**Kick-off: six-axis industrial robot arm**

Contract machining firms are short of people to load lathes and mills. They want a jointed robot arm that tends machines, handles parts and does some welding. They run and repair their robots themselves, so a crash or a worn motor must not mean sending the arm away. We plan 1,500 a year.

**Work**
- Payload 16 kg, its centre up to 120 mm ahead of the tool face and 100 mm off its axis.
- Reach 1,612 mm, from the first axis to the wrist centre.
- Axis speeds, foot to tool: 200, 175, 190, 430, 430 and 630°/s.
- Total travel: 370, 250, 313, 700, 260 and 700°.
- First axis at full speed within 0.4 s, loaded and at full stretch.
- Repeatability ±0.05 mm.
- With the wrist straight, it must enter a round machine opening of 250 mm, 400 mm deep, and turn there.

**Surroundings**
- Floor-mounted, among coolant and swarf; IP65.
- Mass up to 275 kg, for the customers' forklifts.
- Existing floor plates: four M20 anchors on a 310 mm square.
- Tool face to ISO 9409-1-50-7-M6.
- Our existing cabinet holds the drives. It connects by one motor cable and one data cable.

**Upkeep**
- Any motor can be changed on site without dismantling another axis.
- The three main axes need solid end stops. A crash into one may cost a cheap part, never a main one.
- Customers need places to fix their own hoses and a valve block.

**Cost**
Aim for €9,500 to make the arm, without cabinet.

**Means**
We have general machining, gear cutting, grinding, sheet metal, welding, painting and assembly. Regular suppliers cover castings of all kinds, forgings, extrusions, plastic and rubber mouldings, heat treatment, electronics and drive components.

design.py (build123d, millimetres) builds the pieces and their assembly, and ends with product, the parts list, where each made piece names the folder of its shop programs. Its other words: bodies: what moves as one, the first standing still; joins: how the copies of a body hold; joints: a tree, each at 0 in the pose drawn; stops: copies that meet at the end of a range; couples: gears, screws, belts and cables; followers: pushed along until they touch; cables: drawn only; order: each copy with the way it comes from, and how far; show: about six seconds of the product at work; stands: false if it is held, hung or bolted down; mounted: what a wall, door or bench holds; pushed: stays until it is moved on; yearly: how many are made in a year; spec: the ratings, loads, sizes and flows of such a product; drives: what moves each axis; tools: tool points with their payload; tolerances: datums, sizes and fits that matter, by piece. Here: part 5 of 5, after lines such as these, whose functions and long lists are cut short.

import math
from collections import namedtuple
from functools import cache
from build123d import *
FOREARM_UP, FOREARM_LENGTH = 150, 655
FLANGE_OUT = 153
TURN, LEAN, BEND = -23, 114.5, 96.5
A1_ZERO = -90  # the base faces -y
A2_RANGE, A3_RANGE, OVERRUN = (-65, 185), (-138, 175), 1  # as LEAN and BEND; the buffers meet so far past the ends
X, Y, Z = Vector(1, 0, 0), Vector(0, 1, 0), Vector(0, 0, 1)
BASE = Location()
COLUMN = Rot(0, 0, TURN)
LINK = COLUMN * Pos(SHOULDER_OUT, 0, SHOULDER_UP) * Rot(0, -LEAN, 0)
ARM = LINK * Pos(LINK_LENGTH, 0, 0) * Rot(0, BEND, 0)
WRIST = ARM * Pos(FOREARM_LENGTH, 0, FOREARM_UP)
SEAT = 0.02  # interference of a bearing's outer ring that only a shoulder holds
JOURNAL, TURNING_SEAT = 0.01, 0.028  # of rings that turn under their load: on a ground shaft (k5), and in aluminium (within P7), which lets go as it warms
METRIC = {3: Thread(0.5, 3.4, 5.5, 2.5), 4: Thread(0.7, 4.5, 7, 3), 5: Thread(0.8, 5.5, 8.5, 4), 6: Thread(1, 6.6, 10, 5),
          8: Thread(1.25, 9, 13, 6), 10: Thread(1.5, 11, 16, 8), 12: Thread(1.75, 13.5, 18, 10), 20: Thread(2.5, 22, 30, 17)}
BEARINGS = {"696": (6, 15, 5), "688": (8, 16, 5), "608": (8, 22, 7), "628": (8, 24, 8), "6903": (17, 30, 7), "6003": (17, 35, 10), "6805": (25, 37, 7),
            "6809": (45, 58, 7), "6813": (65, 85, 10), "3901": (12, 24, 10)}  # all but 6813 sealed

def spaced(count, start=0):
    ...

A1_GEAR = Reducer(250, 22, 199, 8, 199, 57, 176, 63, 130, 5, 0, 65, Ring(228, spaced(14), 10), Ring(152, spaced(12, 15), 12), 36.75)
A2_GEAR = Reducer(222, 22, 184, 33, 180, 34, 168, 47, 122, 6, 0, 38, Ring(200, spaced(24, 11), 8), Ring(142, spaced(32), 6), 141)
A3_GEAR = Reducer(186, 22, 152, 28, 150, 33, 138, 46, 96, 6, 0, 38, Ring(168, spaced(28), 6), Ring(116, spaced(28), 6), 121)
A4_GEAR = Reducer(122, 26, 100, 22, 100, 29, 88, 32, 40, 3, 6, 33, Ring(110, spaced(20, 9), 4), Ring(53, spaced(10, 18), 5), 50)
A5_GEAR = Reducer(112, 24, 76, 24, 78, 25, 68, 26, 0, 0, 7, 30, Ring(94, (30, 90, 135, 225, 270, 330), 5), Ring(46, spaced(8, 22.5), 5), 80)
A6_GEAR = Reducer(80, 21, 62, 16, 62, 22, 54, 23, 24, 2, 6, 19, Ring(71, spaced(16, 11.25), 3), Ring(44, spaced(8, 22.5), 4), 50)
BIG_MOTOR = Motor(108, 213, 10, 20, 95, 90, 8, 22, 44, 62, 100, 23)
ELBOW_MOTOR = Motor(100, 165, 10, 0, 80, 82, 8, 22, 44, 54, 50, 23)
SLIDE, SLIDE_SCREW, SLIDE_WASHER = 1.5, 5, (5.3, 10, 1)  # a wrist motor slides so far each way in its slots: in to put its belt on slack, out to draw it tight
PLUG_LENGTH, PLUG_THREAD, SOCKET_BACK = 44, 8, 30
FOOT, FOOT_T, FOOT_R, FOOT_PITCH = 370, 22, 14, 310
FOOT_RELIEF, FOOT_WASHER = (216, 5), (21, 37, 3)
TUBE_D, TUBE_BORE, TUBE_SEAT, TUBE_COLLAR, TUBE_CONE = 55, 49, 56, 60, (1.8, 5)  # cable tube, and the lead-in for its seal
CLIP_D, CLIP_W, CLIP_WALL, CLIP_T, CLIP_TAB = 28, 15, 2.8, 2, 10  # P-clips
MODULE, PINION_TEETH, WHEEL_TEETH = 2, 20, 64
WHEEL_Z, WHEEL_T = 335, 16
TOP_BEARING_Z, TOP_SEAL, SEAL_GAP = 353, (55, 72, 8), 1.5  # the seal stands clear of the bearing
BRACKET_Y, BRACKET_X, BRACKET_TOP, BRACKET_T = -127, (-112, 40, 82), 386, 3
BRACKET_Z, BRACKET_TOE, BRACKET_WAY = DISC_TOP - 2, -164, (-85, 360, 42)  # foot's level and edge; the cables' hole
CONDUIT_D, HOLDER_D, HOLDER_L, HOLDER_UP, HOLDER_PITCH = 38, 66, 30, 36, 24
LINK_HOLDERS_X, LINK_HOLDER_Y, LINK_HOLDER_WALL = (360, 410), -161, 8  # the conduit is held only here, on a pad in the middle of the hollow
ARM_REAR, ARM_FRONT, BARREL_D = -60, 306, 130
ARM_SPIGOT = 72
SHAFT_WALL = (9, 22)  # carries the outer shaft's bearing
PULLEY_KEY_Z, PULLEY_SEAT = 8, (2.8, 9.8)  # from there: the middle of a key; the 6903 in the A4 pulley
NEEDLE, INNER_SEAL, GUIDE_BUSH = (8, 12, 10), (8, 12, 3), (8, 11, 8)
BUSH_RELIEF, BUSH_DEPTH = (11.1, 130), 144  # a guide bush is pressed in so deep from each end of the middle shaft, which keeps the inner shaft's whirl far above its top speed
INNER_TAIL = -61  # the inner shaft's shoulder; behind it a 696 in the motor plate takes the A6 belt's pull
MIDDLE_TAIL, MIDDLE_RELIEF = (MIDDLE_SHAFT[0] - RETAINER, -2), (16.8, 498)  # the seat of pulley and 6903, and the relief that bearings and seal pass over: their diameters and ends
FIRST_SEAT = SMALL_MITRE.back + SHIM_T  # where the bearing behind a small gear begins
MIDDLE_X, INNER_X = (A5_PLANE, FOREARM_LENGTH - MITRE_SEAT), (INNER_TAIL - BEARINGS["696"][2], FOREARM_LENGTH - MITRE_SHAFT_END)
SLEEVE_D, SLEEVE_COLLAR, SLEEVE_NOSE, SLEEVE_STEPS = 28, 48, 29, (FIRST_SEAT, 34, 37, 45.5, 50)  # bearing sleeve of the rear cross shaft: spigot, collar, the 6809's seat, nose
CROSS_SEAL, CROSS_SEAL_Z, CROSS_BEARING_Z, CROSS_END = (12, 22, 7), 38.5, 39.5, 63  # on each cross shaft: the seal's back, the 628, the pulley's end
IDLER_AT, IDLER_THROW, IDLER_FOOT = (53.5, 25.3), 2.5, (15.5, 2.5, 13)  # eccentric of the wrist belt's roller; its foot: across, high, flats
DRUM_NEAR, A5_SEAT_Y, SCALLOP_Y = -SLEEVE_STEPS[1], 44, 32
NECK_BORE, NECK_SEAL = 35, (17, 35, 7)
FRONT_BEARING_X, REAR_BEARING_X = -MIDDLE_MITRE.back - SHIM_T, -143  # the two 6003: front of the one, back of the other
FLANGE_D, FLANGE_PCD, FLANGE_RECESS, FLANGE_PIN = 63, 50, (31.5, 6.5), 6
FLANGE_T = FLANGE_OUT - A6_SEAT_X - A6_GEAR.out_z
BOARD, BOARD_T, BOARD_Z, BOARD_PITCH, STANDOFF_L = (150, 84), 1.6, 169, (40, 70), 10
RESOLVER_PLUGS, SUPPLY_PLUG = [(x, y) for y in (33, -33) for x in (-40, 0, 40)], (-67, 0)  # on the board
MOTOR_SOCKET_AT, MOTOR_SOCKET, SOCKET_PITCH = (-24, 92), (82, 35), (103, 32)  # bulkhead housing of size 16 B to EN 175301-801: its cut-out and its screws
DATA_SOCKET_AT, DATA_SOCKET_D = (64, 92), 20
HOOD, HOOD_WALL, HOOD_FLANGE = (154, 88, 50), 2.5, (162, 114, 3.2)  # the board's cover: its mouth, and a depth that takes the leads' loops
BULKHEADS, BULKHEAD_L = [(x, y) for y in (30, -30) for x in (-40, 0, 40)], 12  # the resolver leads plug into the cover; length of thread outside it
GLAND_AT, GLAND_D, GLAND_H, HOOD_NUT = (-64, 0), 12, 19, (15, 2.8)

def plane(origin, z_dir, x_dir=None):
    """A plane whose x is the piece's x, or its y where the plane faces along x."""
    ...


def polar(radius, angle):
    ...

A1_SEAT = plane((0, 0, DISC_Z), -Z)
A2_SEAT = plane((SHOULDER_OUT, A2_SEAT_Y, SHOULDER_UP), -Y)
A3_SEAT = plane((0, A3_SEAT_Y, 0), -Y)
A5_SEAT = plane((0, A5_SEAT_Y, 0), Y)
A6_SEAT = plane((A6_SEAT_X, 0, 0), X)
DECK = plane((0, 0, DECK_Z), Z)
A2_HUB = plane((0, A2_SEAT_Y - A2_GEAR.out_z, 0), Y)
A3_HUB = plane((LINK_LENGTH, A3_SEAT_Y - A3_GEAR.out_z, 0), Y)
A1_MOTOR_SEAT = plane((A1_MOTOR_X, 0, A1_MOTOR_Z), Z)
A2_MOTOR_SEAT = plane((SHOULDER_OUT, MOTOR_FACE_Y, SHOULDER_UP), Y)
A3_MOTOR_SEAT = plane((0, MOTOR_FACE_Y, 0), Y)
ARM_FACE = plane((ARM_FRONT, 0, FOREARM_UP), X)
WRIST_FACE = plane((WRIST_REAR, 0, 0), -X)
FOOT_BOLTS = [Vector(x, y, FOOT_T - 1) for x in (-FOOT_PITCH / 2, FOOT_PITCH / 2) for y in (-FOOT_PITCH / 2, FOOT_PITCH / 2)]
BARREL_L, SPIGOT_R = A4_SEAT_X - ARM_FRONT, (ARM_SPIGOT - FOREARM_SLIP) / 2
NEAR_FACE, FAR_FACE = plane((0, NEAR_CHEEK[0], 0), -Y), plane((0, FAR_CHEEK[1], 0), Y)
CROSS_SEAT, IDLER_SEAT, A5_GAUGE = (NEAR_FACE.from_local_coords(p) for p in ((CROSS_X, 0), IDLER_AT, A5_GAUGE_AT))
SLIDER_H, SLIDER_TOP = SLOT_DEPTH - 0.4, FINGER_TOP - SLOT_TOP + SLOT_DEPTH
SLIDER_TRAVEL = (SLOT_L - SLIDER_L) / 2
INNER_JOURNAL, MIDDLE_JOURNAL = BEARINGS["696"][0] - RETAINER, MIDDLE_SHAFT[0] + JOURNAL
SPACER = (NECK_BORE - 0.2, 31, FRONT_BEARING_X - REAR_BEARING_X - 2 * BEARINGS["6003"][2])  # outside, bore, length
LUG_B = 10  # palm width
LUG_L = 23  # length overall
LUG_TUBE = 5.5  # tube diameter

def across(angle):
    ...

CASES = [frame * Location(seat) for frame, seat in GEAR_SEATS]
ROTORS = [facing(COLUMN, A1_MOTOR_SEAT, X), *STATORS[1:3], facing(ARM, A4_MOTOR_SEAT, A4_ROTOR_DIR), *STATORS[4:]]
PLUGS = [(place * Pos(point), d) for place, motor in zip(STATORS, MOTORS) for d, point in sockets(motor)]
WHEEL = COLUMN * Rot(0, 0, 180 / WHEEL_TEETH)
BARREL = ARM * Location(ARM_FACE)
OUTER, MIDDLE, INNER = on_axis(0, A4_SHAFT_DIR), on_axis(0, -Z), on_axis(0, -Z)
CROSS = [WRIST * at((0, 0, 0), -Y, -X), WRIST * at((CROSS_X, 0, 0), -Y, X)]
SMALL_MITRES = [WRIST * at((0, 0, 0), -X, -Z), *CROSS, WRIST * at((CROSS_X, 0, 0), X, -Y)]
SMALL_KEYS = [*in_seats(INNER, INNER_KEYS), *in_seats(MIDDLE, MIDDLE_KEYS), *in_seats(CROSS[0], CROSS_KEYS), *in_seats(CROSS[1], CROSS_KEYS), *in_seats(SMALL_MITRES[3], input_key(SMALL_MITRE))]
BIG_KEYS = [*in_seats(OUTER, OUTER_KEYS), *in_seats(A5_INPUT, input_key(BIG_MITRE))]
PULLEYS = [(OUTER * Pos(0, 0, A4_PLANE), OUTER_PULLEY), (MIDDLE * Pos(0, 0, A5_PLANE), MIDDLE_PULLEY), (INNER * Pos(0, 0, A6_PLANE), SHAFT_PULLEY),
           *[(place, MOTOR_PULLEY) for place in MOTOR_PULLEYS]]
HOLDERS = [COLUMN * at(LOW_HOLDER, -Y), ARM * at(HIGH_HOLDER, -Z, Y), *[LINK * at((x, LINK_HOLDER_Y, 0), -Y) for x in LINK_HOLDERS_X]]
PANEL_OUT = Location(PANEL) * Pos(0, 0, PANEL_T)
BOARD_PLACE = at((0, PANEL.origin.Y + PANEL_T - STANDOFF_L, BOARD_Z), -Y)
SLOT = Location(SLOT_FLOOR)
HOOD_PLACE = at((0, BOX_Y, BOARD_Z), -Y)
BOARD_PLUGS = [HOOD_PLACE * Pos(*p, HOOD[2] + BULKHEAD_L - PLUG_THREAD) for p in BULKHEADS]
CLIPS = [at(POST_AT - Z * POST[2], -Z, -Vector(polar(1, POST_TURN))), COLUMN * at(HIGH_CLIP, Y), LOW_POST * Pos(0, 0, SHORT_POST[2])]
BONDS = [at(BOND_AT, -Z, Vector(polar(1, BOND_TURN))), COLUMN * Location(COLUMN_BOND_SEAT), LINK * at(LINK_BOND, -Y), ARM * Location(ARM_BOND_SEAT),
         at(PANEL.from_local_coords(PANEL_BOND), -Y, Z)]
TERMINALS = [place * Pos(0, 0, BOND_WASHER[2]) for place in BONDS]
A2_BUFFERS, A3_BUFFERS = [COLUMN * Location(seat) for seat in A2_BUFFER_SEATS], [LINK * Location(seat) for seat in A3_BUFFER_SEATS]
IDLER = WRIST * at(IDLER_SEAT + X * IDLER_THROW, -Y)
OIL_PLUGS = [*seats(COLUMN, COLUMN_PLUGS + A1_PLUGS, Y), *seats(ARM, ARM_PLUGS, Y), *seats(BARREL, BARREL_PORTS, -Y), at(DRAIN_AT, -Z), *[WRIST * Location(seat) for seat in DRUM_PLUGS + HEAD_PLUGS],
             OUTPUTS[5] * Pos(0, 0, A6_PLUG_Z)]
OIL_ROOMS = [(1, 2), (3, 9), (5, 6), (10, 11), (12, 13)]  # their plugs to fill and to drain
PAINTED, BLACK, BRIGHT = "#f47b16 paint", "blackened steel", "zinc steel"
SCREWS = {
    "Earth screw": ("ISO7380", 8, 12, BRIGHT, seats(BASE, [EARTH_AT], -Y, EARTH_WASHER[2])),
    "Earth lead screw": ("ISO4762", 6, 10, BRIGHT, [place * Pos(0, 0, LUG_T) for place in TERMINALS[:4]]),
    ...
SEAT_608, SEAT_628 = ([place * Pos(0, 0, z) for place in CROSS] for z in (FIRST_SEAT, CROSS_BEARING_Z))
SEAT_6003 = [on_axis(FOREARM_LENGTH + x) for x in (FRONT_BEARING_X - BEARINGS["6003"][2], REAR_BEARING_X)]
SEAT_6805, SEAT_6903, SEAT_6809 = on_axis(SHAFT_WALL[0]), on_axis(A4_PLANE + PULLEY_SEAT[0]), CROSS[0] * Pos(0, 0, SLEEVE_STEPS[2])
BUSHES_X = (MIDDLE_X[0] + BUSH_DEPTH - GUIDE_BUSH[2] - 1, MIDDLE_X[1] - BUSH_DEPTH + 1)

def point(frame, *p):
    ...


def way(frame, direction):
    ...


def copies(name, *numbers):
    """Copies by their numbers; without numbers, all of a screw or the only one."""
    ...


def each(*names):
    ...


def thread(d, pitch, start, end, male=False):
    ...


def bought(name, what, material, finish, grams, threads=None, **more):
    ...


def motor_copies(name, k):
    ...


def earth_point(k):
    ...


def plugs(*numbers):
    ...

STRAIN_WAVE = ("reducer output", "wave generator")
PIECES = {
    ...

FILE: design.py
    **bought("Grommet", f"open grommet for a hole of {BRACKET_WAY[2]} in sheet of {BRACKET_T}", "rubber EPDM", "black rubber", 7),
    **bought("Head dowel", "dowel pin ISO 8735 6 x 20, hardened, with M4 puller thread", "bearing steel", "bright steel", 3.8),
    **bought("Diamond dowel", "diamond locating pin 6 x 20, relieved over 8 to two lands of 6 e8, hardened, with M4 puller thread", "bearing steel", "bright steel", 3.3),
    **bought("Earth terminal", "bare ring terminal 6 mm2, M6", "copper, tinned", "tin", 2.1),
    **bought("Earth washer", "serrated lock washer DIN 6798 A, M8", "spring steel", BRIGHT, 0.7),
    **bought("Earth lead washer", "serrated lock washer DIN 6798 A, M6", "spring steel", BRIGHT, 0.3),
    **bought("Foot bolt", "floor anchor bolt M20, class 8.8, socket head; drawn without the length that lies in the floor", "steel", BRIGHT, 145,
             thread(20, METRIC[20].pitch, (0, 0, -FOOT_WASHER[2]), (0, 0, -FOOT_BOLTS[0].Z - FOOT_WASHER[2]), True)),
    "Foot washer": {"bought": "ISO7089 M20"}, "Wrist motor washer": {"bought": f"ISO7089 M{SLIDE_SCREW}"}, "Standoff": {"bought": f"STANDOFF M3x{STANDOFF_L}"},
    "Plate pin": {"bought": "ISO2338 5x16"}, "Clocking pin": {"bought": "ISO2338 5x16"},
    **{name: {"bought": f"{standard} M{d}x{length}", "finish": finish} for name, (standard, d, length, finish, _) in SCREWS.items()},
}

BODIES = {
    "base": ["Base-1"],
    "trailing stop": each("Trailing stop"),
    "column": [*each("Column", "A1 reducer case", "A1 O-ring", "A1 case screw", "Centre bearing outer ring", "Tube seal", "Stop bar", "Stop bar screw, thread lock", "Conduit bracket", "Grommet",
                     "Bracket screw, thread lock", "Conduit holder-1", "A2 reducer case", "A2 O-ring", "A2 case screw", "Clip screw, thread lock", "Short clip spacer-1",
                     "Short post screw, thread lock-1", "Mastering cartridge-1"), *earth_point(2),
               *motor_copies("Main motor", 1), *motor_copies("Shoulder motor", 1), *copies("Harness clip", 2, 3), *copies("A2 buffer", 1, 2),
               *copies("Main motor O-ring", 1, 2), *copies("Main motor screw, thread lock")[:8], *copies("Holder screw", 1, 2), *plugs(1, 2, 3, 4), *copies("M23 plug", 1, 2), *copies("M15 plug", 1, 2)],
    "centre gear": each("A1 reducer input", "Centre gear", "Centre gear screw, thread lock", "Centre bearing inner ring"),
    "A1 rotor": each("Main motor rotor-1", "A1 pinion", "Pinion screw, thread lock-1"),
    "A2 rotor": each("Shoulder motor rotor", "A2 reducer input gear", "Pinion screw, thread lock-2"),
    "link arm": [*each("Link arm", "A2 reducer carrier", "A3 reducer carrier", "A2 link screw", "A3 link screw", "Mastering cartridge-2", "Short mastering cartridge-1"),
                 *copies("A3 buffer", 1, 2), *copies("Conduit holder", 3, 4), *copies("Link holder screw, thread lock"), *earth_point(3)],
    "arm": [*each("Arm housing", "A3 reducer case", "A3 O-ring", "A3 case screw", "Elbow motor O-ring", "Conduit hanger", "Hanger screw, thread lock", "Conduit holder-2", "Motor plate",
                  "Motor plate screw", "Wrist motor screw, thread lock", "A4 belt", "Bearing 6805 outer ring", "Gear barrel", "Barrel screw", "A4 reducer case", "A4 O-ring", "A4 case screw", "M23 plug-3",
                  "Belt cover screw", "Clocking pin-1", "Bearing 696 outer ring"), *earth_point(4),
            *motor_copies("Elbow motor", 1), *motor_copies("Wrist motor", 1), *motor_copies("Wrist motor", 2), *motor_copies("Swivel motor", 1), *copies("Main motor screw, thread lock")[8:],
            *copies("Holder screw", 3, 4), *copies("Plate pin", 1, 2), *copies("Short belt", 1, 2), *plugs(5, 6, 7, 8), *copies("M17 plug", 1, 2, 3), *copies("M15 plug", 3, 4, 5, 6),
            *copies("Wrist motor O-ring", 1, 2, 3), *copies("Wrist motor washer", *range(1, 13)), *copies("Belt cover", 1, 2), *copies("Belt cover gasket", 1, 2)],
    "A3 rotor": each("Elbow motor rotor", "A3 reducer input gear", "Pinion screw, thread lock-3"),
    **{f"A{k + 3} rotor": each(rotor, f"Motor pulley-{k}", f"Pulley set screw, thread lock-{k + 3}") for k, rotor in enumerate(("Wrist motor rotor-1", "Swivel motor rotor", "Wrist motor rotor-2"), 1)},
    "outer shaft": [*each("Outer shaft", "Outer pulley", "A4 wave generator", "Bearing 6805 inner ring", "Bearing 6903 outer ring", "Pulley circlip"),
                    *copies("Pulley set screw, thread lock", 1, 7), *copies("Big key", 1, 2)],
    "wrist": [*each("Wrist adapter", "A4 reducer output", "Adapter screw", "Clocking pin-2", "Wrist body", "Wrist screw", "Bearing spacer", "Neck shim", "Circlip", "Neck seal", "A5 reducer case", "A5 O-ring",
                    "A5 case screw", "Bearing sleeve", "Sleeve screw, thread lock", "Bearing 6809 inner ring", "Bearing 608 outer ring-1", "Bearing 628 outer ring-1", "Cross seal-1", "Cross circlip-1"),
              *copies("Bearing 6003 outer ring", 1, 2), *plugs(10, 11)],
    "middle shaft": [*each("Middle shaft", "Middle pulley", "Pulley set screw, thread lock-2", "Bearing 6903 inner ring", "Middle mitre gear", "Middle gear shim", "Bearing 688 outer ring", "Inner seal", "Needle bearing"),
                     *copies("Bearing 6003 inner ring", 1, 2), *copies("Guide bush", 1, 2), *copies("Small key", 3, 4)],
    "inner shaft": [*each("Inner shaft", "Shaft pulley", "Pulley set screw, thread lock-3", "Small mitre gear-1", "Small gear shim-1", "Bearing 688 inner ring", "Bearing 696 inner ring"), *copies("Small key", 1, 2)],
    "A5 input": each("A5 wave generator", "Big mitre gear", "Big gear shim", "Big key-3"),
    **{body: [*(f"{name}-{k}" for name in ("Cross shaft", "Cross pulley", "Belt keeper", "Keeper screw, thread lock", "Bearing 608 inner ring", "Bearing 628 inner ring")),
              f"Small mitre gear-{k + 1}", f"Small gear shim-{k + 1}", *copies("Small key", 2 * k + 3, 2 * k + 4)] for k, body in ((1, "rear cross shaft"), (2, "front cross shaft"))},
    "head": [*each("Swivel head", "A5 reducer output", "Head screw", "Bearing 6809 outer ring", "Wrist belt", "Cover screw", "Far cover screw", "A6 reducer case", "A6 O-ring", "A6 case screw", "Idler eccentric",
                   "Idler bearing inner ring", "Idler screw, thread lock", "Bearing 608 outer ring-2", "Bearing 628 outer ring-2", "Cross seal-2", "Cross circlip-2", "Short mastering cartridge-2"),
             *each("Head dowel", "Diamond dowel", "Cover gasket", "Side cover", "Far cover gasket", "Far cover"), *plugs(12, 13)],
    "idler": each("Idler bearing outer ring"),
    "A6 input": each("A6 wave generator", "Small mitre gear-4", "Small gear shim-4", "Small key-9"),
    "flange": [*each("Tool flange", "A6 reducer output", "Flange screw"), *plugs(14)],
}

PRESSED = [
    ("Cable tube-1", "Base-1"), ("V-ring-1", "Cable tube-1"), ("Tube seal-1", "Column-1"), ("Centre bearing outer ring-1", "Column-1"), ("Centre bearing inner ring-1", "A1 reducer input-1"),
    *[(copy, "Connector plate-1") for copy in copies("Standoff", *range(1, 9))], ("Clocking pin-1", "Arm housing-1"), ("Clocking pin-2", "Wrist adapter-1"),
    ("Bearing 6805 inner ring-1", "Outer shaft-1"), ("Bearing 6809 inner ring-1", "Bearing sleeve-1"),
    ("Bearing 6903 outer ring-1", "Outer pulley-1"), ("Needle bearing-1", "Middle shaft-1"),
    ("Bearing 688 inner ring-1", "Inner shaft-1"), ("Bearing 688 outer ring-1", "Middle mitre gear-1"), ("Idler bearing inner ring-1", "Idler eccentric-1"),
    ("Neck seal-1", "Wrist body-1"), ("Inner seal-1", "Middle shaft-1"), ("Cross seal-1", "Bearing sleeve-1"), ("Cross seal-2", "Swivel head-1"),
    ("Middle mitre gear-1", "Middle shaft-1"), ("Big mitre gear-1", "A5 wave generator-1"), ("Head dowel-1", "Swivel head-1"), ("Diamond dowel-1", "Swivel head-1"),
    *zip(copies("Small mitre gear", 1, 2, 3, 4), ("Inner shaft-1", "Cross shaft-1", "Cross shaft-2", "A6 wave generator-1")),
    *[pair for k in (1, 2) for pair in ((f"Tube bush-{k}", "Cable tube-1"), (f"Plate pin-{k}", "Arm housing-1"), (f"Guide bush-{k}", "Middle shaft-1"),
                                        (f"Bearing 6003 inner ring-{k}", "Middle shaft-1"), (f"Bearing 608 inner ring-{k}", f"Cross shaft-{k}"))],
]
RETAINED = [("Bearing 6903 inner ring-1", "Middle shaft-1"), ("Bearing 696 inner ring-1", "Inner shaft-1")]  # with a medium-strength retainer, which a puller parts


def hinge(name, on, moves, place, axis=Z, **more):
    return {"name": name, "type": "hinge", "on": on, "moves": moves, "at": point(place, 0, 0, 0), "axis": way(place, axis), **more}


def spinning(body, on, place):
    return hinge(body, on, body, place)


# A1 to A3 have buffered stops just past their ranges; A4 to A6 are limited by the controller.
JOINTS = [
    hinge("A1", "base", "column", CASES[0], -Z, range=[A1_ZERO - TURN - 185, A1_ZERO - TURN + 185]),
    hinge("A2", "column", "link arm", CASES[1], -Z, range=[LEAN - end for end in A2_RANGE[::-1]]),
    hinge("A3", "link arm", "arm", CASES[2], -Z, range=[end - BEND for end in A3_RANGE]),
    hinge("A4", "arm", "wrist", CASES[3], range=[-350, 350]),
    hinge("A5", "wrist", "head", CASES[4], range=[-130, 130]),
    hinge("A6", "head", "flange", CASES[5], range=[-350, 350]),
    {"name": "trailing stop", "type": "slide", "on": "base", "moves": "trailing stop", "at": point(SLOT, 0, 0, SLIDER_H / 2), "axis": [1, 0, 0], "range": [-SLIDER_TRAVEL, SLIDER_TRAVEL]},
    spinning("centre gear", "column", WHEEL * Pos(0, 0, WHEEL_Z)),
    *[spinning(f"A{k + 1} rotor", "column" if k < 2 else "arm", place) for k, place in enumerate(ROTORS)],
    spinning("outer shaft", "arm", SEAT_6805), spinning("middle shaft", "wrist", SEAT_6003[0]), spinning("inner shaft", "wrist", SEAT_6003[0]),
    spinning("A5 input", "wrist", CASES[4]), spinning("A6 input", "head", CASES[5]),
    spinning("rear cross shaft", "wrist", SEAT_608[0]), spinning("front cross shaft", "head", SEAT_608[1]),
    spinning("idler", "head", IDLER * Pos(0, 0, IDLER_FOOT[1])),  # the wrist belt's back turns it, but it has no couple
]


def couple(follows, drive, *between, **more):
    return {"follows": follows, "drive": drive, "between": each(*between), **more}


# Each train follows its own axis alone; turning A4 also turns the A5 and A6 shafts, and A5 the A6 shaft, which the controller takes out
COUPLES = [
    couple("centre gear", "A1", "A1 reducer input", "A1 reducer carrier", ratio=-A1_GEAR.ratio, unit=True),
    couple("A1 rotor", "centre gear", "A1 pinion", "Centre gear", ratio=WHEEL_TEETH / PINION_TEETH),
    couple("A2 rotor", "A2", "A2 reducer input gear", "A2 reducer carrier", ratio=-A2_GEAR.ratio, unit=True),
    couple("A3 rotor", "A3", "A3 reducer input gear", "A3 reducer carrier", ratio=A3_GEAR.ratio, unit=True),
    couple("outer shaft", "A4", "A4 wave generator", "A4 reducer output", ratio=-A4_GEAR.ratio, unit=True),
    couple("A4 rotor", "outer shaft", "Motor pulley-1", "Outer pulley", belt="A4 belt-1"),
    couple("A5 input", "A5", "A5 wave generator", "A5 reducer output", ratio=-A5_GEAR.ratio, unit=True),
    couple("middle shaft", "A5 input", "Middle mitre gear", "Big mitre gear", ratio=1),
    couple("A5 rotor", "middle shaft", "Motor pulley-2", "Middle pulley", belt="Short belt-1"),
    couple("A6 input", "A6", "A6 wave generator", "A6 reducer output", ratio=-A6_GEAR.ratio, unit=True),
    couple("front cross shaft", "A6 input", "Small mitre gear-3", "Small mitre gear-4", ratio=-1),
    couple("rear cross shaft", "front cross shaft", "Cross pulley-1", "Cross pulley-2", belt="Wrist belt-1"),
    couple("inner shaft", "rear cross shaft", "Small mitre gear-1", "Small mitre gear-2", ratio=1),
    couple("A6 rotor", "inner shaft", "Motor pulley-3", "Shaft pulley", belt="Short belt-2"),
]


# ---------------------------------------------------------------- order of assembly
def put(names, frame=None, direction=None, travel=40):
    names = [copy for name in ([names] if isinstance(names, str) else names) for copy in ([name] if name[0] == "@" else each(name))]
    return {"put": names, **({"from": way(frame, direction), "travel": travel} if frame else {})}


def screw_in(name, *numbers):
    """Screws that all point one way."""
    _, _, length, _, places = SCREWS[name]
    return put(copies(name, *numbers), places[numbers[0] - 1 if numbers else 0], Z, length + 1)


def round_corner(names, frame, *moves):
    return {"put": each(*names), "path": [[round(v * move.length, 3) for v in way(frame, move.normalized())] for move in moves]}


def from_pockets(name, turn):
    """Screws that are laid into the four pockets, five to each, and run forward."""
    return [round_corner(copies(name, *range(5 * k + 1, 5 * k + 6)), ARM, -X * (SCREWS[name][2] + 1), across(turn * angle) * 30) for k, angle in enumerate(spaced(4, 45))]


def pulley_screw(k):
    return put(f"Pulley set screw, thread lock-{k}", PULLEYS[k - 1][0], -X, 50)


def key_in(name, k, *moves):
    """A key is pressed into its seat; moves: on from there, where something stands over it."""
    return round_corner([f"{name}-{k}"], (SMALL_KEYS if name == "Small key" else BIG_KEYS)[k - 1], Z * (1.5 if moves else 10), *moves)


def bond(k):
    """The serrated washer lies under the terminal."""
    return [put(f"Earth lead washer-{k}", BONDS[k - 1], Z, 10), put(f"Earth terminal-{k}", BONDS[k - 1], Z, 10), screw_in("Earth lead screw", k) if k < 5 else screw_in("Plate earth screw")]


def link_holder(k):
    """It is shut round the conduit, drawn in with it through the lower mouth, and screwed on from outside."""
    return round_corner([f"Conduit holder-{k}"], LINK, -Y, -X * (LINK_HOLDERS_X[k - 3] - 50), -Y * 110)


def laid(name, how="opened"):
    return {"put": each(name), "in_place": how}


def group(name, *steps):
    return {"group": name, "steps": list(steps)}


def bearing(name, k=1):
    return [f"{name} inner ring-{k}", f"{name} outer ring-{k}"]


def reducer(k, *parts):
    return [put([f"A{k} reducer case", *(f"A{k} {part}" for part in parts)]), laid(f"A{k} O-ring")]


def plug_in(frame, direction, *numbers):
    return [put(copies(name, *numbers), frame, direction, 12) for name in ("Sealing ring", "Oil plug")]


def main_motor(k, name, seal, gear):
    return [group(f"A{k} motor", put([*motor_copies(name, 1), f"{name} rotor"]), laid(seal), put(gear, ROTORS[k - 1], Z, 45), screw_in("Pinion screw, thread lock", k)),
            put(f"@A{k} motor", ROTORS[k - 1], -Z, 95), screw_in("Main motor screw, thread lock", *range(4 * k - 3, 4 * k + 1))]


def wrist_motor(k, name, copy):
    """It goes in at the inner end of its slots, and its belt is guided on through the window; it is slid outward until the span's note is right, and its screws are tightened."""
    place, four = ROTORS[k + 2], range(4 * k - 3, 4 * k + 1)
    return [group(f"A{k + 3} motor", put([*motor_copies(name, copy), f"{name} rotor-{copy}"]), laid(f"Wrist motor O-ring-{k}"), put(f"Motor pulley-{k}", place, Z, 25), screw_in("Pulley set screw, thread lock", k + 3)),
            put(f"@A{k + 3} motor", place, -Z, 60), put(copies("Wrist motor washer", *four), place, -Z, 10), screw_in("Wrist motor screw, thread lock", *four)]


def small_mitre(k, key):
    place = SMALL_MITRES[k - 1]
    return [put(f"Small gear shim-{k}", place, -Z, 15), key_in("Small key", key, *[X * 15] * (k == 1)), put(f"Small mitre gear-{k}", place, -Z, 15)]


def cross_drive(k):
    """Shaft and bearings slide in by hand; nothing is pressed through the balls."""
    place = CROSS[k - 1]
    return [group(f"cross shaft {k}", put(f"Cross shaft-{k}"), put(bearing("Bearing 608", k), place, -Z, 22), *small_mitre(k + 1, 2 * k + 3)), put(f"@cross shaft {k}", place, Z, 50),
            put(f"Cross seal-{k}", place, Z, 35), put(bearing("Bearing 628", k), place, Z, 25), put(f"Cross circlip-{k}", place, Z, 20), key_in("Small key", 2 * k + 4, X * 20), put(f"Cross pulley-{k}", place, Z, 20)]


# Each room is filled with gear oil before its last plug goes in, and the harness is drawn in, clipped and plugged with the connector plate held off on its service loops
ORDER = [
    put("Base"), put("Earth washer", BASE, -Y, 10), screw_in("Earth screw"), put("Cable tube", BASE, -Z, 175), put("Tube bush-1", BASE, -Z, 15), *plug_in(BASE, -Z, 9),
    put(copies("Stop pad", 1, 2), BASE, Z), put(copies("Stop washer", 1, 2), BASE, Z), put("Trailing stop", BASE, Z), put("Stop guide", BASE, Z, 60), screw_in("Guide screw, thread lock"),
    # The A1 reducer's input comes loose, and stands on the anvil while its bearing is pressed on.
    group("centre gear", put("A1 reducer input"), put("Centre gear", BASE, Z), screw_in("Centre gear screw, thread lock"), put(bearing("Centre bearing"), BASE, Z, 15)),
    group("A1 reducer", *reducer(1, "reducer carrier"), laid("Carrier O-ring"), put("@centre gear", BASE, Z, 25)),
    group("column", put("Column"), put("Tube seal", BASE, -Z, 90), put("@A1 reducer", BASE, -Z, 80), screw_in("A1 case screw")),
    put("@column", BASE, Z, 170), screw_in("A1 carrier screw"), laid("V-ring"), put("Tube bush-2", BASE, Z, 15), *bond(1), *bond(2),
    put("Clip spacer", BASE, -Z, 10), put("Harness clip-1", BASE, -Z, 10), screw_in("Post screw, thread lock"),
    put("Harness clip-2", COLUMN, Y, 20), screw_in("Clip screw, thread lock"), put("Short clip spacer", BASE, Z, 80), put("Harness clip-3", BASE, Z, 80),
    screw_in("Short post screw, thread lock"), put("Mastering cartridge-1", BASE, Z, 20), put("Stop bar", COLUMN, X, 60), screw_in("Stop bar screw, thread lock"), *main_motor(1, "Main motor", "Main motor O-ring-1", "A1 pinion"),
    group("low holder", put("Conduit bracket"), put("Grommet", COLUMN, Y, 10), put("Conduit holder-1", HOLDERS[0], Z), screw_in("Holder screw", 1, 2)), put("@low holder", BASE, Z, 20), screw_in("Bracket screw, thread lock"),
    group("A2 reducer", *reducer(2, "reducer carrier")), put("@A2 reducer", CASES[1], Z, 80), screw_in("A2 case screw"), *[put(f"A2 buffer-{k}", A2_BUFFERS[k - 1], Z, 20) for k in (1, 2)],
    *main_motor(2, "Shoulder motor", "Main motor O-ring-2", "A2 reducer input gear"), *plug_in(COLUMN, Y, 1, 2, 3, 4),
    group("link arm", put("Link arm"), *[put(f"A3 buffer-{k}", A3_BUFFERS[k - 1], Z, 12) for k in (1, 2)], put(["Mastering cartridge-2", "Short mastering cartridge-1"], LINK, -Y, 20)),
    put("@link arm", LINK, -Y, 70), screw_in("A2 link screw"),
    group("A3 reducer", *reducer(3, "reducer carrier")),
    group("arm", put("Arm housing"), put("@A3 reducer", CASES[2], Z, 90), screw_in("A3 case screw"), *plug_in(ARM, Y, 5, 6),
          *main_motor(3, "Elbow motor", "Elbow motor O-ring", "A3 reducer input gear"), put(copies("Plate pin", 1, 2), ARM, -X, 12), put("Clocking pin-1", ARM, X, 12),
          put("Gear barrel", ARM, X, 10), *from_pockets("Barrel screw", 1),
          group("high holder", put("Conduit hanger"), put("Conduit holder-2", HOLDERS[1], Z), screw_in("Holder screw", 3, 4)), put("@high holder", ARM, -Y), screw_in("Hanger screw, thread lock")),
    put("@arm", ARM, Y, 60), screw_in("A3 link screw"), link_holder(4), link_holder(3), screw_in("Link holder screw, thread lock"), *bond(3), *bond(4),
    group("A4 reducer", *reducer(4, *STRAIN_WAVE)), put("@A4 reducer", ARM, X, 45), screw_in("A4 case screw"),
    group("A4 pulley", put("Outer pulley"), put(bearing("Bearing 6903"), ARM, -X, 15), put("Pulley circlip", ARM, -X, 10)),
    group("outer shaft", put("Outer shaft"), put(bearing("Bearing 6805"), ARM, -X, 22), key_in("Big key", 1), key_in("Big key", 2), put("@A4 pulley", ARM, -X, 15), pulley_screw(1)),
    put("@outer shaft", ARM, -X, 460), put("Pulley set screw, thread lock-7", OUTER, -X, 60), *plug_in(BARREL, -Y, 7, 8),
    group("adapter", put("Wrist adapter"), put("Clocking pin-2", ARM, X, 12)), put("@adapter", ARM, X, 10), screw_in("Adapter screw"),
    group("middle gear", put("Middle mitre gear"), put(bearing("Bearing 688"), ARM, -X, 22)),
    group("inner shaft", put("Inner shaft"), put("@middle gear", ARM, X, 36), *small_mitre(1, 2)),
    group("shafts", put("Middle shaft"), put("Guide bush-1", ARM, -X, BUSH_DEPTH), put("Guide bush-2", ARM, X, BUSH_DEPTH),
          put("Needle bearing", ARM, X, 26), put("Inner seal", ARM, X, 5), put(bearing("Bearing 6003"), ARM, X, 30),
          put("Bearing spacer", ARM, -X, 680), put(bearing("Bearing 6003", 2), ARM, -X, 590),  # the tube's front end is still bare, and stands on the anvil
          put("Middle gear shim", ARM, X, 20), key_in("Small key", 4), put("@inner shaft", ARM, X, 710)),
    group("big gear", put("Big mitre gear"), put("Big gear shim", WRIST, Y, 16), key_in("Big key", 3)),
    group("A5 reducer", *reducer(5, *STRAIN_WAVE), put("@big gear", WRIST, -Y, 16)),
    group("A6 reducer", *reducer(6, *STRAIN_WAVE), *small_mitre(4, 9), *plug_in(WRIST, X, 14)),
    group("sleeve", put("Bearing sleeve"), put(bearing("Bearing 6809"), CROSS[0], Z, 15)),
    group("wrist", put("Wrist body"), put("@shafts", WRIST, -X, 160), put("Neck shim", WRIST, -X, 580),
          put("Circlip", WRIST, -X, 580), put("Neck seal", WRIST, -X, 570), put("@A5 reducer", WRIST, Y), screw_in("A5 case screw"), *plug_in(WRIST, X, 11),
          put("Swivel head", WRIST, X, 110), put(["Head dowel", "Diamond dowel"], WRIST, Y, 22), screw_in("Head screw"), put("@sleeve", CROSS[0], Z, 32), screw_in("Sleeve screw, thread lock"),
          *cross_drive(1), *cross_drive(2),
          put("@A6 reducer", WRIST, X), screw_in("A6 case screw"), put("Tool flange", WRIST, X, 10), screw_in("Flange screw"), *plug_in(WRIST, Y, 13), *plug_in(WRIST, Z, 10, 12),
          put("Wrist belt", WRIST, -Y, 15), put(copies("Belt keeper", 1, 2), WRIST, -Y, 10), screw_in("Keeper screw, thread lock"), put("Short mastering cartridge-2", WRIST, -Y, 15),
          group("idler", put("Idler eccentric"), put(bearing("Idler bearing"), IDLER, Z, 12)), put("@idler", IDLER, Z, 20), screw_in("Idler screw, thread lock"),
          put("Cover gasket", WRIST, -Y, 25), put("Side cover", WRIST, -Y, 25), screw_in("Cover screw"),
          put("Far cover gasket", WRIST, Y, 25), put("Far cover", WRIST, Y, 25), screw_in("Far cover screw")),
    put("@wrist", ARM, X, 580), *from_pockets("Wrist screw", -1),  # the middle shaft's tail slides into its 6903, with retainer on its seat
    laid("A4 belt", "threaded"), key_in("Small key", 3, -X * 45), put("Middle pulley", ARM, -X, 50), pulley_screw(2), put("Short belt-1", ARM, -X, 40),
    key_in("Small key", 1, -X * 25), put("Shaft pulley", ARM, -X, 30), pulley_screw(3), put("Short belt-2", ARM, -X, 20), put(bearing("Bearing 696"), ARM, -X, 10),
    put("Motor plate", ARM, -X, 15), screw_in("Motor plate screw"),
    *wrist_motor(1, "Wrist motor", 1), *wrist_motor(2, "Swivel motor", 1), *wrist_motor(3, "Wrist motor", 2),
    put(copies("Belt cover gasket", 1, 2), ARM, Z, 10), put(copies("Belt cover", 1, 2), ARM, Z, 10), screw_in("Belt cover screw"),
    *[round_corner([f"M{d} plug-{[size for _, size in PLUGS[:k + 1]].count(d)}"], place, Z * (PLUG_THREAD + 2), *[Y * 40] * (k in (4, 5))) for k, (place, d) in enumerate(PLUGS)],
    group("connector plate", put("Connector plate"), put(copies("Standoff", *range(1, 9)), BASE, Y, 12), put("Socket gasket", BASE, Y, 10), put("Motor socket", BASE, Y), screw_in("Socket screw, thread lock"),
          put("Data socket", BASE, Y, 25), put("Socket nut", BASE, -Y, 25), *bond(5), put("Resolver board", BASE, -Y, 10), screw_in("Board screw, thread lock"),
          group("board cover", put("Board cover"), put("Cable gland", BASE, -Y, 10), put("Gland nut", BASE, Y),
                put(copies("Resolver socket", *range(1, 7)), BASE, Y, 65), put(copies("Resolver socket nut", *range(1, 7)), BASE, -Y, 15)),
          put("Board gasket", BASE, -Y, 20), put("@board cover", BASE, -Y, 25), screw_in("Board cover screw, thread lock"), put(copies("M12 plug", *range(1, 7)), BASE, -Y, 10)),
    put("Plate gasket", BASE, Y, 10), put("@connector plate", BASE, Y, 105), screw_in("Plate screw, thread lock"),
    *[round_corner(copies(name, *pair), BASE, Z * lift, side * 120) for name, lift in (("Foot washer", 10), ("Foot bolt", 34)) for pair, side in (((1, 2), -X), ((3, 4), X))],
]

# ---------------------------------------------------------------- cables
FRAMES = {"base": BASE, "column": COLUMN, "link arm": LINK, "arm": ARM}


def route(body, *points):
    return [(body, Vector(point(FRAMES[body], *p))) for p in points]


def strand(trunk, u, v):
    """One cable of a bundle: the trunk's points, shifted across it without twist."""
    side, shifted = Vector(way(COLUMN, X)), []
    for k, (body, p) in enumerate(trunk):
        along = (trunk[min(k + 1, len(trunk) - 1)][1] - trunk[max(k - 1, 0)][1]).normalized()
        side = (side - along * side.dot(along)).normalized()
        shifted.append((body, p + side * u + along.cross(side) * v))
    return shifted


def cable(d, finish, points):
    return {"d": d, "finish": finish, "through": [[body, [round(v, 1) for v in p], *rest] for body, p, *rest in points]}


def in_holder(k):
    return [(("column", "arm", "link arm", "link arm")[k], Vector(point(HOLDERS[k], way * HOLDER_L / 2, 0, HOLDER_UP))) for way in (-1, 1)]


def in_clip(k, *places):
    """Points along the middle of a P-clip."""
    return [("column" if k else "base", Vector(point(CLIPS[k], -CLIP_D / 2 - CLIP_TAB, y, CLIP_D / 2 + CLIP_WALL))) for y in places]


# The conduit is of polyurethane, in two lengths; each bends over its joint and over half the link arm's hollow. It is drawn smooth
LOWER_CONDUIT = [*in_holder(0), *route("column", (50, -172, 381), (101, -192, 427), (132, -205, 486)),
                 *route("link arm", (32, -207, 7), (121, -202, -8), (230, -197, 0)), *in_holder(2)]
UPPER_CONDUIT = [*in_holder(3), *route("link arm", (530, -173, -3), (660, -161, 3), (727, -203, -4), (768, -266, -48)),
                 *route("arm", (121, -283, 23), (183, -249, 32), (210, -190, 36)), *in_holder(1)]
# Service loops in the base let the connector plate come right out with all its leads on it.
POWER_LOOP = route("base", (28, 128, 68), (26, 84, 52), (-6, 46, 50), (-50, 50, 50), (-70, 92, 56), (-46, 130, 78), (2, 134, 108), (50, 118, 126))
RESOLVER_LOOP = route("base", (-42, 82, 172), (-78, 62, 167), (-108, 82, 152), (-92, 118, 131), (-50, 128, 114), (2, 130, 112), (50, 118, 126))
# The harness lies in a slack coil inside the base, which winds up and unwinds as A1 turns: radius, angle and height.
COIL = [(128, -10, 126), (132, -50, 114), (132, -90, 104), (132, -130, 100), (130, -170, 100), (120, -210, 104), (95, -250, 116), (58, -290, 138), (22, -320, 168)]
RISER = [*in_clip(0, 20, 0, -20), *route("base", *[(*polar(r, a), z) for r, a, z in COIL], (0, 0, 202), (0, 0, 245)), *route("column", (0, 0, 340), (0, 0, 388), (10, 22, 420)), *in_clip(1, 10, -15)]
DOWN_PEDESTAL = route("column", (14, 41, 506), (2, 79, 507), (-14, 105, 465), (-40, 108, 412), (-82, 108, 368))
ROUND_PEDESTAL = [*in_clip(2, -10, 10), *route("column", (-152, 34, 358), (-156, -15, 358), (-121, -71, 360), (-93, -106, 360), (-85, -128, 360), (-65, -154, 363))]
TO_ARM = RISER + DOWN_PEDESTAL + ROUND_PEDESTAL + LOWER_CONDUIT + UPPER_CONDUIT
ELBOW_LOOP = route("arm", (217, -46, 43), (223, -30, 23), (218, -19, -5), (186, 6, -33))  # all that goes on to the arm, drawn together in a sleeve
UNDER_ARM = route("arm", (152, 33, -12), (136, 37, 26), (112, 35, 58), (66, 32, 70), (0, 30, 73))
# From the bundle each axis' power and resolver cable sweeps into its plug: on three diameters' radius or more on the column, and on about six on the arm.
BRANCHES = [([(30, 49, 515), (19, 90, 524), (-18, 117, 492), (-63, 102, 498)], [(2, 39, 491), (-27, 55, 504), (-76, 65, 513)]),
            ([(29, 38, 499), (54, 55, 516)], [(37, 37, 513), (68, 59, 536)]),
            ([(142, 29, -37), (100, 31, -13), (77, 51, 8)], [(131, 20, -34), (105, 35, -31), (77, 53, -21)]),
            ([(-37, 74, 86), (-42, 135, 105), (-59, 165, 143)], [(-36, 80, 79), (-58, 135, 108), (-80, 160, 135)]),
            ([(-48, 33, 85), (-102, 41, 85)], [(-58, 35, 78), (-101, 31, 83)]),
            ([(-49, 16, 75), (-112, -15, 85)], [(-57, 9, 85), (-110, -31, 87)])]
# Where each axis' power and resolver cable lies in the bundle, and the earth lead.
LAYS = [((4.5, 8), (-7.9, 8.3)), ((2.3, -0.8), (11.2, 1.3)), ((-2.7, -9.4), (3.6, -7.7)), ((-4.6, 3.2), (-4.5, -2.8)), ((-10.3, -0.9), (-8.8, -7.2)), ((9.2, -4.8), (-3.5, 10.8))]
EARTH_LAY, LOOP_SQUEEZE = (7, -10.2), 0.7  # the eight cables and the earth lead lie so much closer in the elbow's sleeve
POWER_D, RESOLVER_D, EARTH_D = (9, 9, 8, 7, 7, 7), 5, 3.4
LEAD_LOOP = [(4, 32, 24), (14, 26, 29), (17, 13, 30), (7, 3, 28), (-9, 3, 29), (-17, 13, 29), (-13, 26, 29), (-6, 31, 33)]  # of a resolver socket's leads, which are plugged in with the cover held off


def in_loop(loop, u, v):
    """One cable's way through a service loop, up to the first clip."""
    return strand([RISER[1], RISER[0], *loop[::-1]], u, -v)[:1:-1]


def from_board(plug, hole, heights, loop=()):
    """A lead's way from its plug on the board to a hole in the cover."""
    return [("base", point(BOARD_PLACE, *plug, BOARD_T + 8), [0, -1, 0]), *(("base", point(HOOD_PLACE, plug[0] + x, math.copysign(y, plug[1]), z)) for x, y, z in loop),
            *(("base", point(HOOD_PLACE, *hole, HOOD[2] + z), [0, -1, 0]) for z in heights)]


def from_bulkhead(k):
    x, z = BULKHEADS[k]
    return [("base", point(BOARD_PLUGS[k], 0, 0, PLUG_LENGTH), [0, -1, 0]), *route("base", (0.8 * x - 8, 112 - x / 8, BOARD_Z + 0.7 * z))]


def from_socket(x, y):
    return [("base", point(PANEL_OUT, MOTOR_SOCKET_AT[0] + x, MOTOR_SOCKET_AT[1] + y, z), [0, -1, 0]) for z in (-30, -65)]


def to_arm(onward, u, v):
    """One cable's way from the first clip, through the elbow's loop, and on."""
    trunk = TO_ARM + ELBOW_LOOP + onward
    return strand(trunk, u, v)[:len(TO_ARM)] + strand(trunk, u * LOOP_SQUEEZE, v * LOOP_SQUEEZE)[len(TO_ARM):]


def motor_cable(k, signal):
    body, (place, _), lay = "column" if k < 2 else "arm", PLUGS[2 * k + signal], LAYS[k][signal]
    start = from_bulkhead(k) + in_loop(RESOLVER_LOOP, *lay) if signal else from_socket(12 * k - 30, -5) + in_loop(POWER_LOOP, *lay)
    trunk = strand(RISER, *lay) if k < 2 else to_arm(UNDER_ARM * (k > 2), *lay)
    return cable(RESOLVER_D if signal else POWER_D[k], "black rubber", [*start, *trunk, *route(body, *BRANCHES[k][signal]), (body, point(place, 0, 0, PLUG_LENGTH), way(place, -Z))])


def earth_lead(first, between, last):
    """From the motor socket or a ring terminal to the next terminal."""
    end = lambda k, sense: (("base", "column", "link arm", "arm", "base")[k], point(TERMINALS[k], LUG_L - LUG_B / 2, 0, LUG_TUBE / 2), way(TERMINALS[k], X * sense))
    return cable(EARTH_D, "green plastic", [*([] if first is None else [end(first, 1)]), *between, end(last, -1)])


EARTH_WAY = to_arm([], *EARTH_LAY)
AT_COLUMN, AT_LINK, LINK_GAP = len(RISER + DOWN_PEDESTAL), len(TO_ARM) - len(UPPER_CONDUIT), sum(LINK_HOLDERS_X) / 2
ALONG_LINK = [(LINK_GAP, -184, 29), (LINK_GAP - 18, -171, 34), (300, -165, 40), (200, -162, 42), (135, -162, 26)]  # from the gap between the holders, down a corner of the hollow
EARTH_LEADS = [earth_lead(None, [*from_socket(34, 8), *route("base", (-21, 164, 100), (-38, 167, 107), (-43, 189, 116), (-37, 226, 113))], 4),
               earth_lead(None, [*from_socket(28, 8), *route("base", (-22, 152, 96), (-84, 136, 72), (-120, 92, 74), (-134, 66, 136), (-98, 98, 180), (-62, 106, 198))], 0),
               earth_lead(0, [*route("base", (-54, 106, 198), (-30, 112, 178), (30, 96, 166), (62, 104, 142)), *EARTH_WAY[:AT_COLUMN - 1], *route("column", (-80, 126, 374), (-110, 144, 348), (-102, 150, 326), (-86, 150, 320))], 1),
               earth_lead(1, [*route("column", (-94, 148, 324), (-104, 128, 342)), *EARTH_WAY[AT_COLUMN:AT_LINK], *route("link arm", *ALONG_LINK)], 2),
               earth_lead(2, [*route("link arm", *[(x, y - EARTH_D, z) for x, y, z in ALONG_LINK[::-1]]), *EARTH_WAY[AT_LINK:], *route("arm", (154, 18, -18), (142, 7, 8))], 3)]
SOCKET_LEADS = [cable(3.4, "black plastic", from_board(plug, hole, [-HOOD_WALL - 5], LEAD_LOOP)) for plug, hole in zip(RESOLVER_PLUGS, BULKHEADS)]
# The data cable slides in its gland while the cover goes on.
DATA_CABLE = cable(6, "grey plastic", [*from_board(SUPPLY_PLUG, GLAND_AT, [-7, GLAND_H + 2]), *route("base", (-68, 146, 156), (-74, 142, 122), (-68, 160, 96), (-DATA_SOCKET_AT[0], 196, DATA_SOCKET_AT[1])),
                                       ("base", point(PANEL_OUT, *DATA_SOCKET_AT, -20), [0, 1, 0])])
# Braided sleeves, from beside the pedestal to the low holder and on the loop round the elbow.
SLEEVES = [cable(30, "black rubber", [*ROUND_PEDESTAL[-3:], LOWER_CONDUIT[0]]), cable(22, "black rubber", [TO_ARM[-1], *ELBOW_LOOP])]


# ---------------------------------------------------------------- tolerances
def seat(at, d, size="H7", **more):
    return {"at": list(at), "d": d, "size": size, **more}


def register(face, d, **more):
    """A seat for a spigot; those too wide for the boring head are milled one grade coarser."""
    return seat(face.origin - face.z_dir * 2, d, "H8" if d > 100 else "H7", **more)


def coaxial(gear_face, gear, motor_face, motor):
    """A reducer's seat, which is datum B, and its motor's, finished in one set-up with it: the mesh of the input gear hangs on them."""
    return [seat(gear_face.origin - gear_face.z_dir * 2, gear.body_d), register(motor_face, motor.pilot, position=0.04)]


def datums(face, r, gear_face, gear):
    """A: a seating face, at this radius; B: the skin of the reducer's seat."""
    return [list(face.from_local_coords((0, r))), list(gear_face.from_local_coords((0, gear.body_d / 2, -2)))]


def level(at, band):
    return {"at": list(at), "place": band}


TOLERANCES = {name: {"general": "ISO 2768-mK", "features": features} for name, features in {
    "Base": [register(DECK, A1_GEAR.pilot_d), seat(DECK.origin - Z * 12, TUBE_SEAT)],
    "Column": [register(A1_SEAT, A1_GEAR.body_d), register(A1_MOTOR_SEAT, BIG_MOTOR.pilot, position=0.06), *coaxial(A2_SEAT, A2_GEAR, A2_MOTOR_SEAT, BIG_MOTOR),
               seat(Z * (TOP_BEARING_Z + 5), BEARINGS["6813"][1] - SEAT, position=0.04), seat(Z * (TOP_BEARING_Z + 15), TOP_SEAL[1], "H8")],
    "Link arm": [register(A2_HUB, A2_GEAR.pilot_d), register(A3_HUB, A3_GEAR.pilot_d)],
    "Arm housing": [*coaxial(A3_SEAT, A3_GEAR, A3_MOTOR_SEAT, ELBOW_MOTOR), register(ARM_FACE, ARM_SPIGOT), seat((SHAFT_WALL[0] + 4, 0, FOREARM_UP), BEARINGS["6805"][1])],
    "Gear barrel": [register(Plane.XY.offset(BARREL_L), A4_GEAR.body_d)],
    "Wrist body": [register(WRIST_FACE, ARM_SPIGOT), register(A5_SEAT, A5_GEAR.body_d, position=0.05), seat(X * (FRONT_BEARING_X - 5), NECK_BORE), seat(Y * (DRUM_NEAR + 6), SLEEVE_D, position=0.05),
                   level((FRONT_BEARING_X, 0, NECK_BORE / 2 - 0.6), 0.1)],
    "Swivel head": [register(A6_SEAT, A6_GEAR.body_d, position=0.05), register(NEAR_FACE, BEARINGS["6809"][1]), seat(CROSS_SEAT + Y * 6, BEARINGS["628"][1], position=0.05),
                    seat(CROSS_SEAT + Y * 25, BEARINGS["608"][1])],
    "Bearing sleeve": [seat(Z * (FIRST_SEAT + 4), BEARINGS["608"][1]), seat(Z * (CROSS_BEARING_Z + 4), BEARINGS["628"][1]), level((BEARINGS["608"][1] / 2 + 0.5, 0, CROSS_BEARING_Z), 0.05)],
    "Bearing spacer": [level((SPACER[1] / 2 + 0.5, 0, SPACER[2]), 0.05)],
    "Outer pulley": [seat(Z * (PULLEY_SEAT[1] - 3), BEARINGS["6903"][1] - TURNING_SEAT, "H6")],
    "Middle shaft": [seat(Z * (MIDDLE_TAIL[1] - 5), MIDDLE_TAIL[0], "h6"), seat(Z * (MIDDLE_X[1] - 22), MIDDLE_JOURNAL, "h5"), *[seat(Z * (x + 4), GUIDE_BUSH[1]) for x in BUSHES_X]],
    "Inner shaft": [seat(Z * (INNER_TAIL - 2), INNER_JOURNAL, "h6")],
    "Motor plate": [register(plane((ARM_REAR, 0, FOREARM_UP), X), BEARINGS["696"][1])],
    "Tool flange": [register(Plane.XY.offset(FLANGE_T), FLANGE_RECESS[0]), register(plane((0, FLANGE_PCD / 2, FLANGE_T), Z), FLANGE_PIN), seat(Z * 3, FLANGE_D, "h8")]}.items()}
TOLERANCES["Column"]["datums"] = datums(A1_SEAT, A1_GEAR.body_d / 2 + 5, A2_SEAT, A2_GEAR)
TOLERANCES["Arm housing"]["datums"] = datums(A3_SEAT, A3_GEAR.body_d / 2 + 4, A3_SEAT, A3_GEAR)

product = {
    "name": "Six-axis industrial robot arm",
    "yearly": 1500,
    "pieces": PIECES,
    "bodies": BODIES,
    # The machined face joints of base, forearm, wrist and bearing sleeve get liquid sealant, and thread lock seals the tapped holes that run through; neither is drawn
    "joins": [[*pair, how] for pairs, how in ((PRESSED, "press"), (RETAINED, "glue")) for pair in pairs],
    "joints": JOINTS,
    "couples": COUPLES,
    "stops": [{"joint": "trailing stop", "at": side * SLIDER_TRAVEL, "between": ["Trailing stop-1", washer]} for side, washer in ((1, "Stop washer-1"), (-1, "Stop washer-2"))],
    "followers": [{"joint": "trailing stop", "between": ["Trailing stop-1", "Stop bar-1"], "pushed": True}],
    "drives": [
        {"joint": "A1", "by": each("Main motor stator", "Main motor rotor"), "rated": 1100, "peak": 1800, "speed": 200, "brake": True},
        {"joint": "A2", "by": each("Shoulder motor stator", "Shoulder motor rotor"), "rated": 1000, "peak": 2200, "speed": 175, "brake": True},
        {"joint": "A3", "by": each("Elbow motor stator", "Elbow motor rotor"), "rated": 430, "peak": 800, "speed": 190, "brake": True},
        {"joint": "A4", "by": each("Wrist motor stator-1", "Wrist motor rotor-1"), "rated": 62, "peak": 110, "speed": 430, "brake": True},
        {"joint": "A5", "by": each("Swivel motor stator", "Swivel motor rotor"), "rated": 63, "peak": 110, "speed": 430, "brake": True, "with": "A4"},
        {"joint": "A6", "by": each("Wrist motor stator-2", "Wrist motor rotor-2"), "rated": 21, "peak": 40, "speed": 630, "brake": True, "with": "A5"},  # and with A4
    ],
    "tools": [{"on": "Tool flange-1", "at": point(WRIST, FLANGE_OUT, 0, 0), "payload_kg": 16}],
    # Rails, all from the cabinet, which holds their fuses, the six drives and the two-channel stop circuit that cuts them and drops the brakes:
    #   600 V link, three phases and earth to each motor through the motor socket: A1 9.5 A (25 A peak), A2 7 A (21 A), A3 3.8 A (11 A), A4 to A6 1.6 A (6 A)
    #   24 V, 3.5 A through the motor socket to the six brakes, each on its own two poles and two cores of its motor's power cable
    #   24 V, 0.3 A through the data socket to J1 of the resolver board, which makes 12 V and 3.3 V and answers on RS-485
    # Earth leads of 2.5 mm2 run from the motor socket to the connector plate and to the base, and on from there across A1, A2 and A3 to column, link arm and arm, two crimped in a terminal;
    # each motor has its earth core besides. Nothing electric lies beyond the arm.
    # Each motor's resolver and winding sensor reach the board (J2 to J7 for A1 to A6) by that motor's resolver cable, its socket in the board's cover and that socket's leads;
    # the cable's screen ends on the plugs' shells, and so on the motor and on the cover.
    "cables": [*[cable(CONDUIT_D, "black plastic", length) for length in (LOWER_CONDUIT, UPPER_CONDUIT)], *[motor_cable(k, signal) for k in range(6) for signal in (0, 1)],
               *SOCKET_LEADS, DATA_CABLE, *EARTH_LEADS, *SLEEVES],
    "order": ORDER,
    "tolerances": TOLERANCES,
    "show": [
        {"move": {"A1": -40, "A2": 62, "A3": -2, "A5": 42}, "seconds": 1.4},
        {"move": {"A1": -40, "A2": 72, "A3": -8, "A5": 38, "A6": 90}, "seconds": 0.6},
        {"move": {"A1": -10, "A2": 20, "A3": 0, "A4": 0, "A5": 80, "A6": 90}, "seconds": 1},
        {"move": {"A1": 70, "A2": 42, "A3": -18, "A4": 180, "A5": -55, "A6": -270}, "seconds": 1.6},
        {"move": {"A1": 0, "A2": 0, "A3": 0, "A4": 0, "A5": 0, "A6": 0}, "seconds": 1.6},
    ],
    "stands": False,
    "mounted": ["Base-1", *copies("Foot bolt", 1, 2, 3, 4)],
    "spec": {"grams": 245000, "ip": 65, "watts": 3000,
             "mates": [["Tool flange-1", "PCD 50"], ["Base-1", f"holes {FOOT_PITCH}"]],
             "flows": [{"of": "oil", "in": point(OIL_PLUGS[fill - 1], 0, 0, -11), "out": point(OIL_PLUGS[drain - 1], 0, 0, -11)} for fill, drain in OIL_ROOMS]},
}
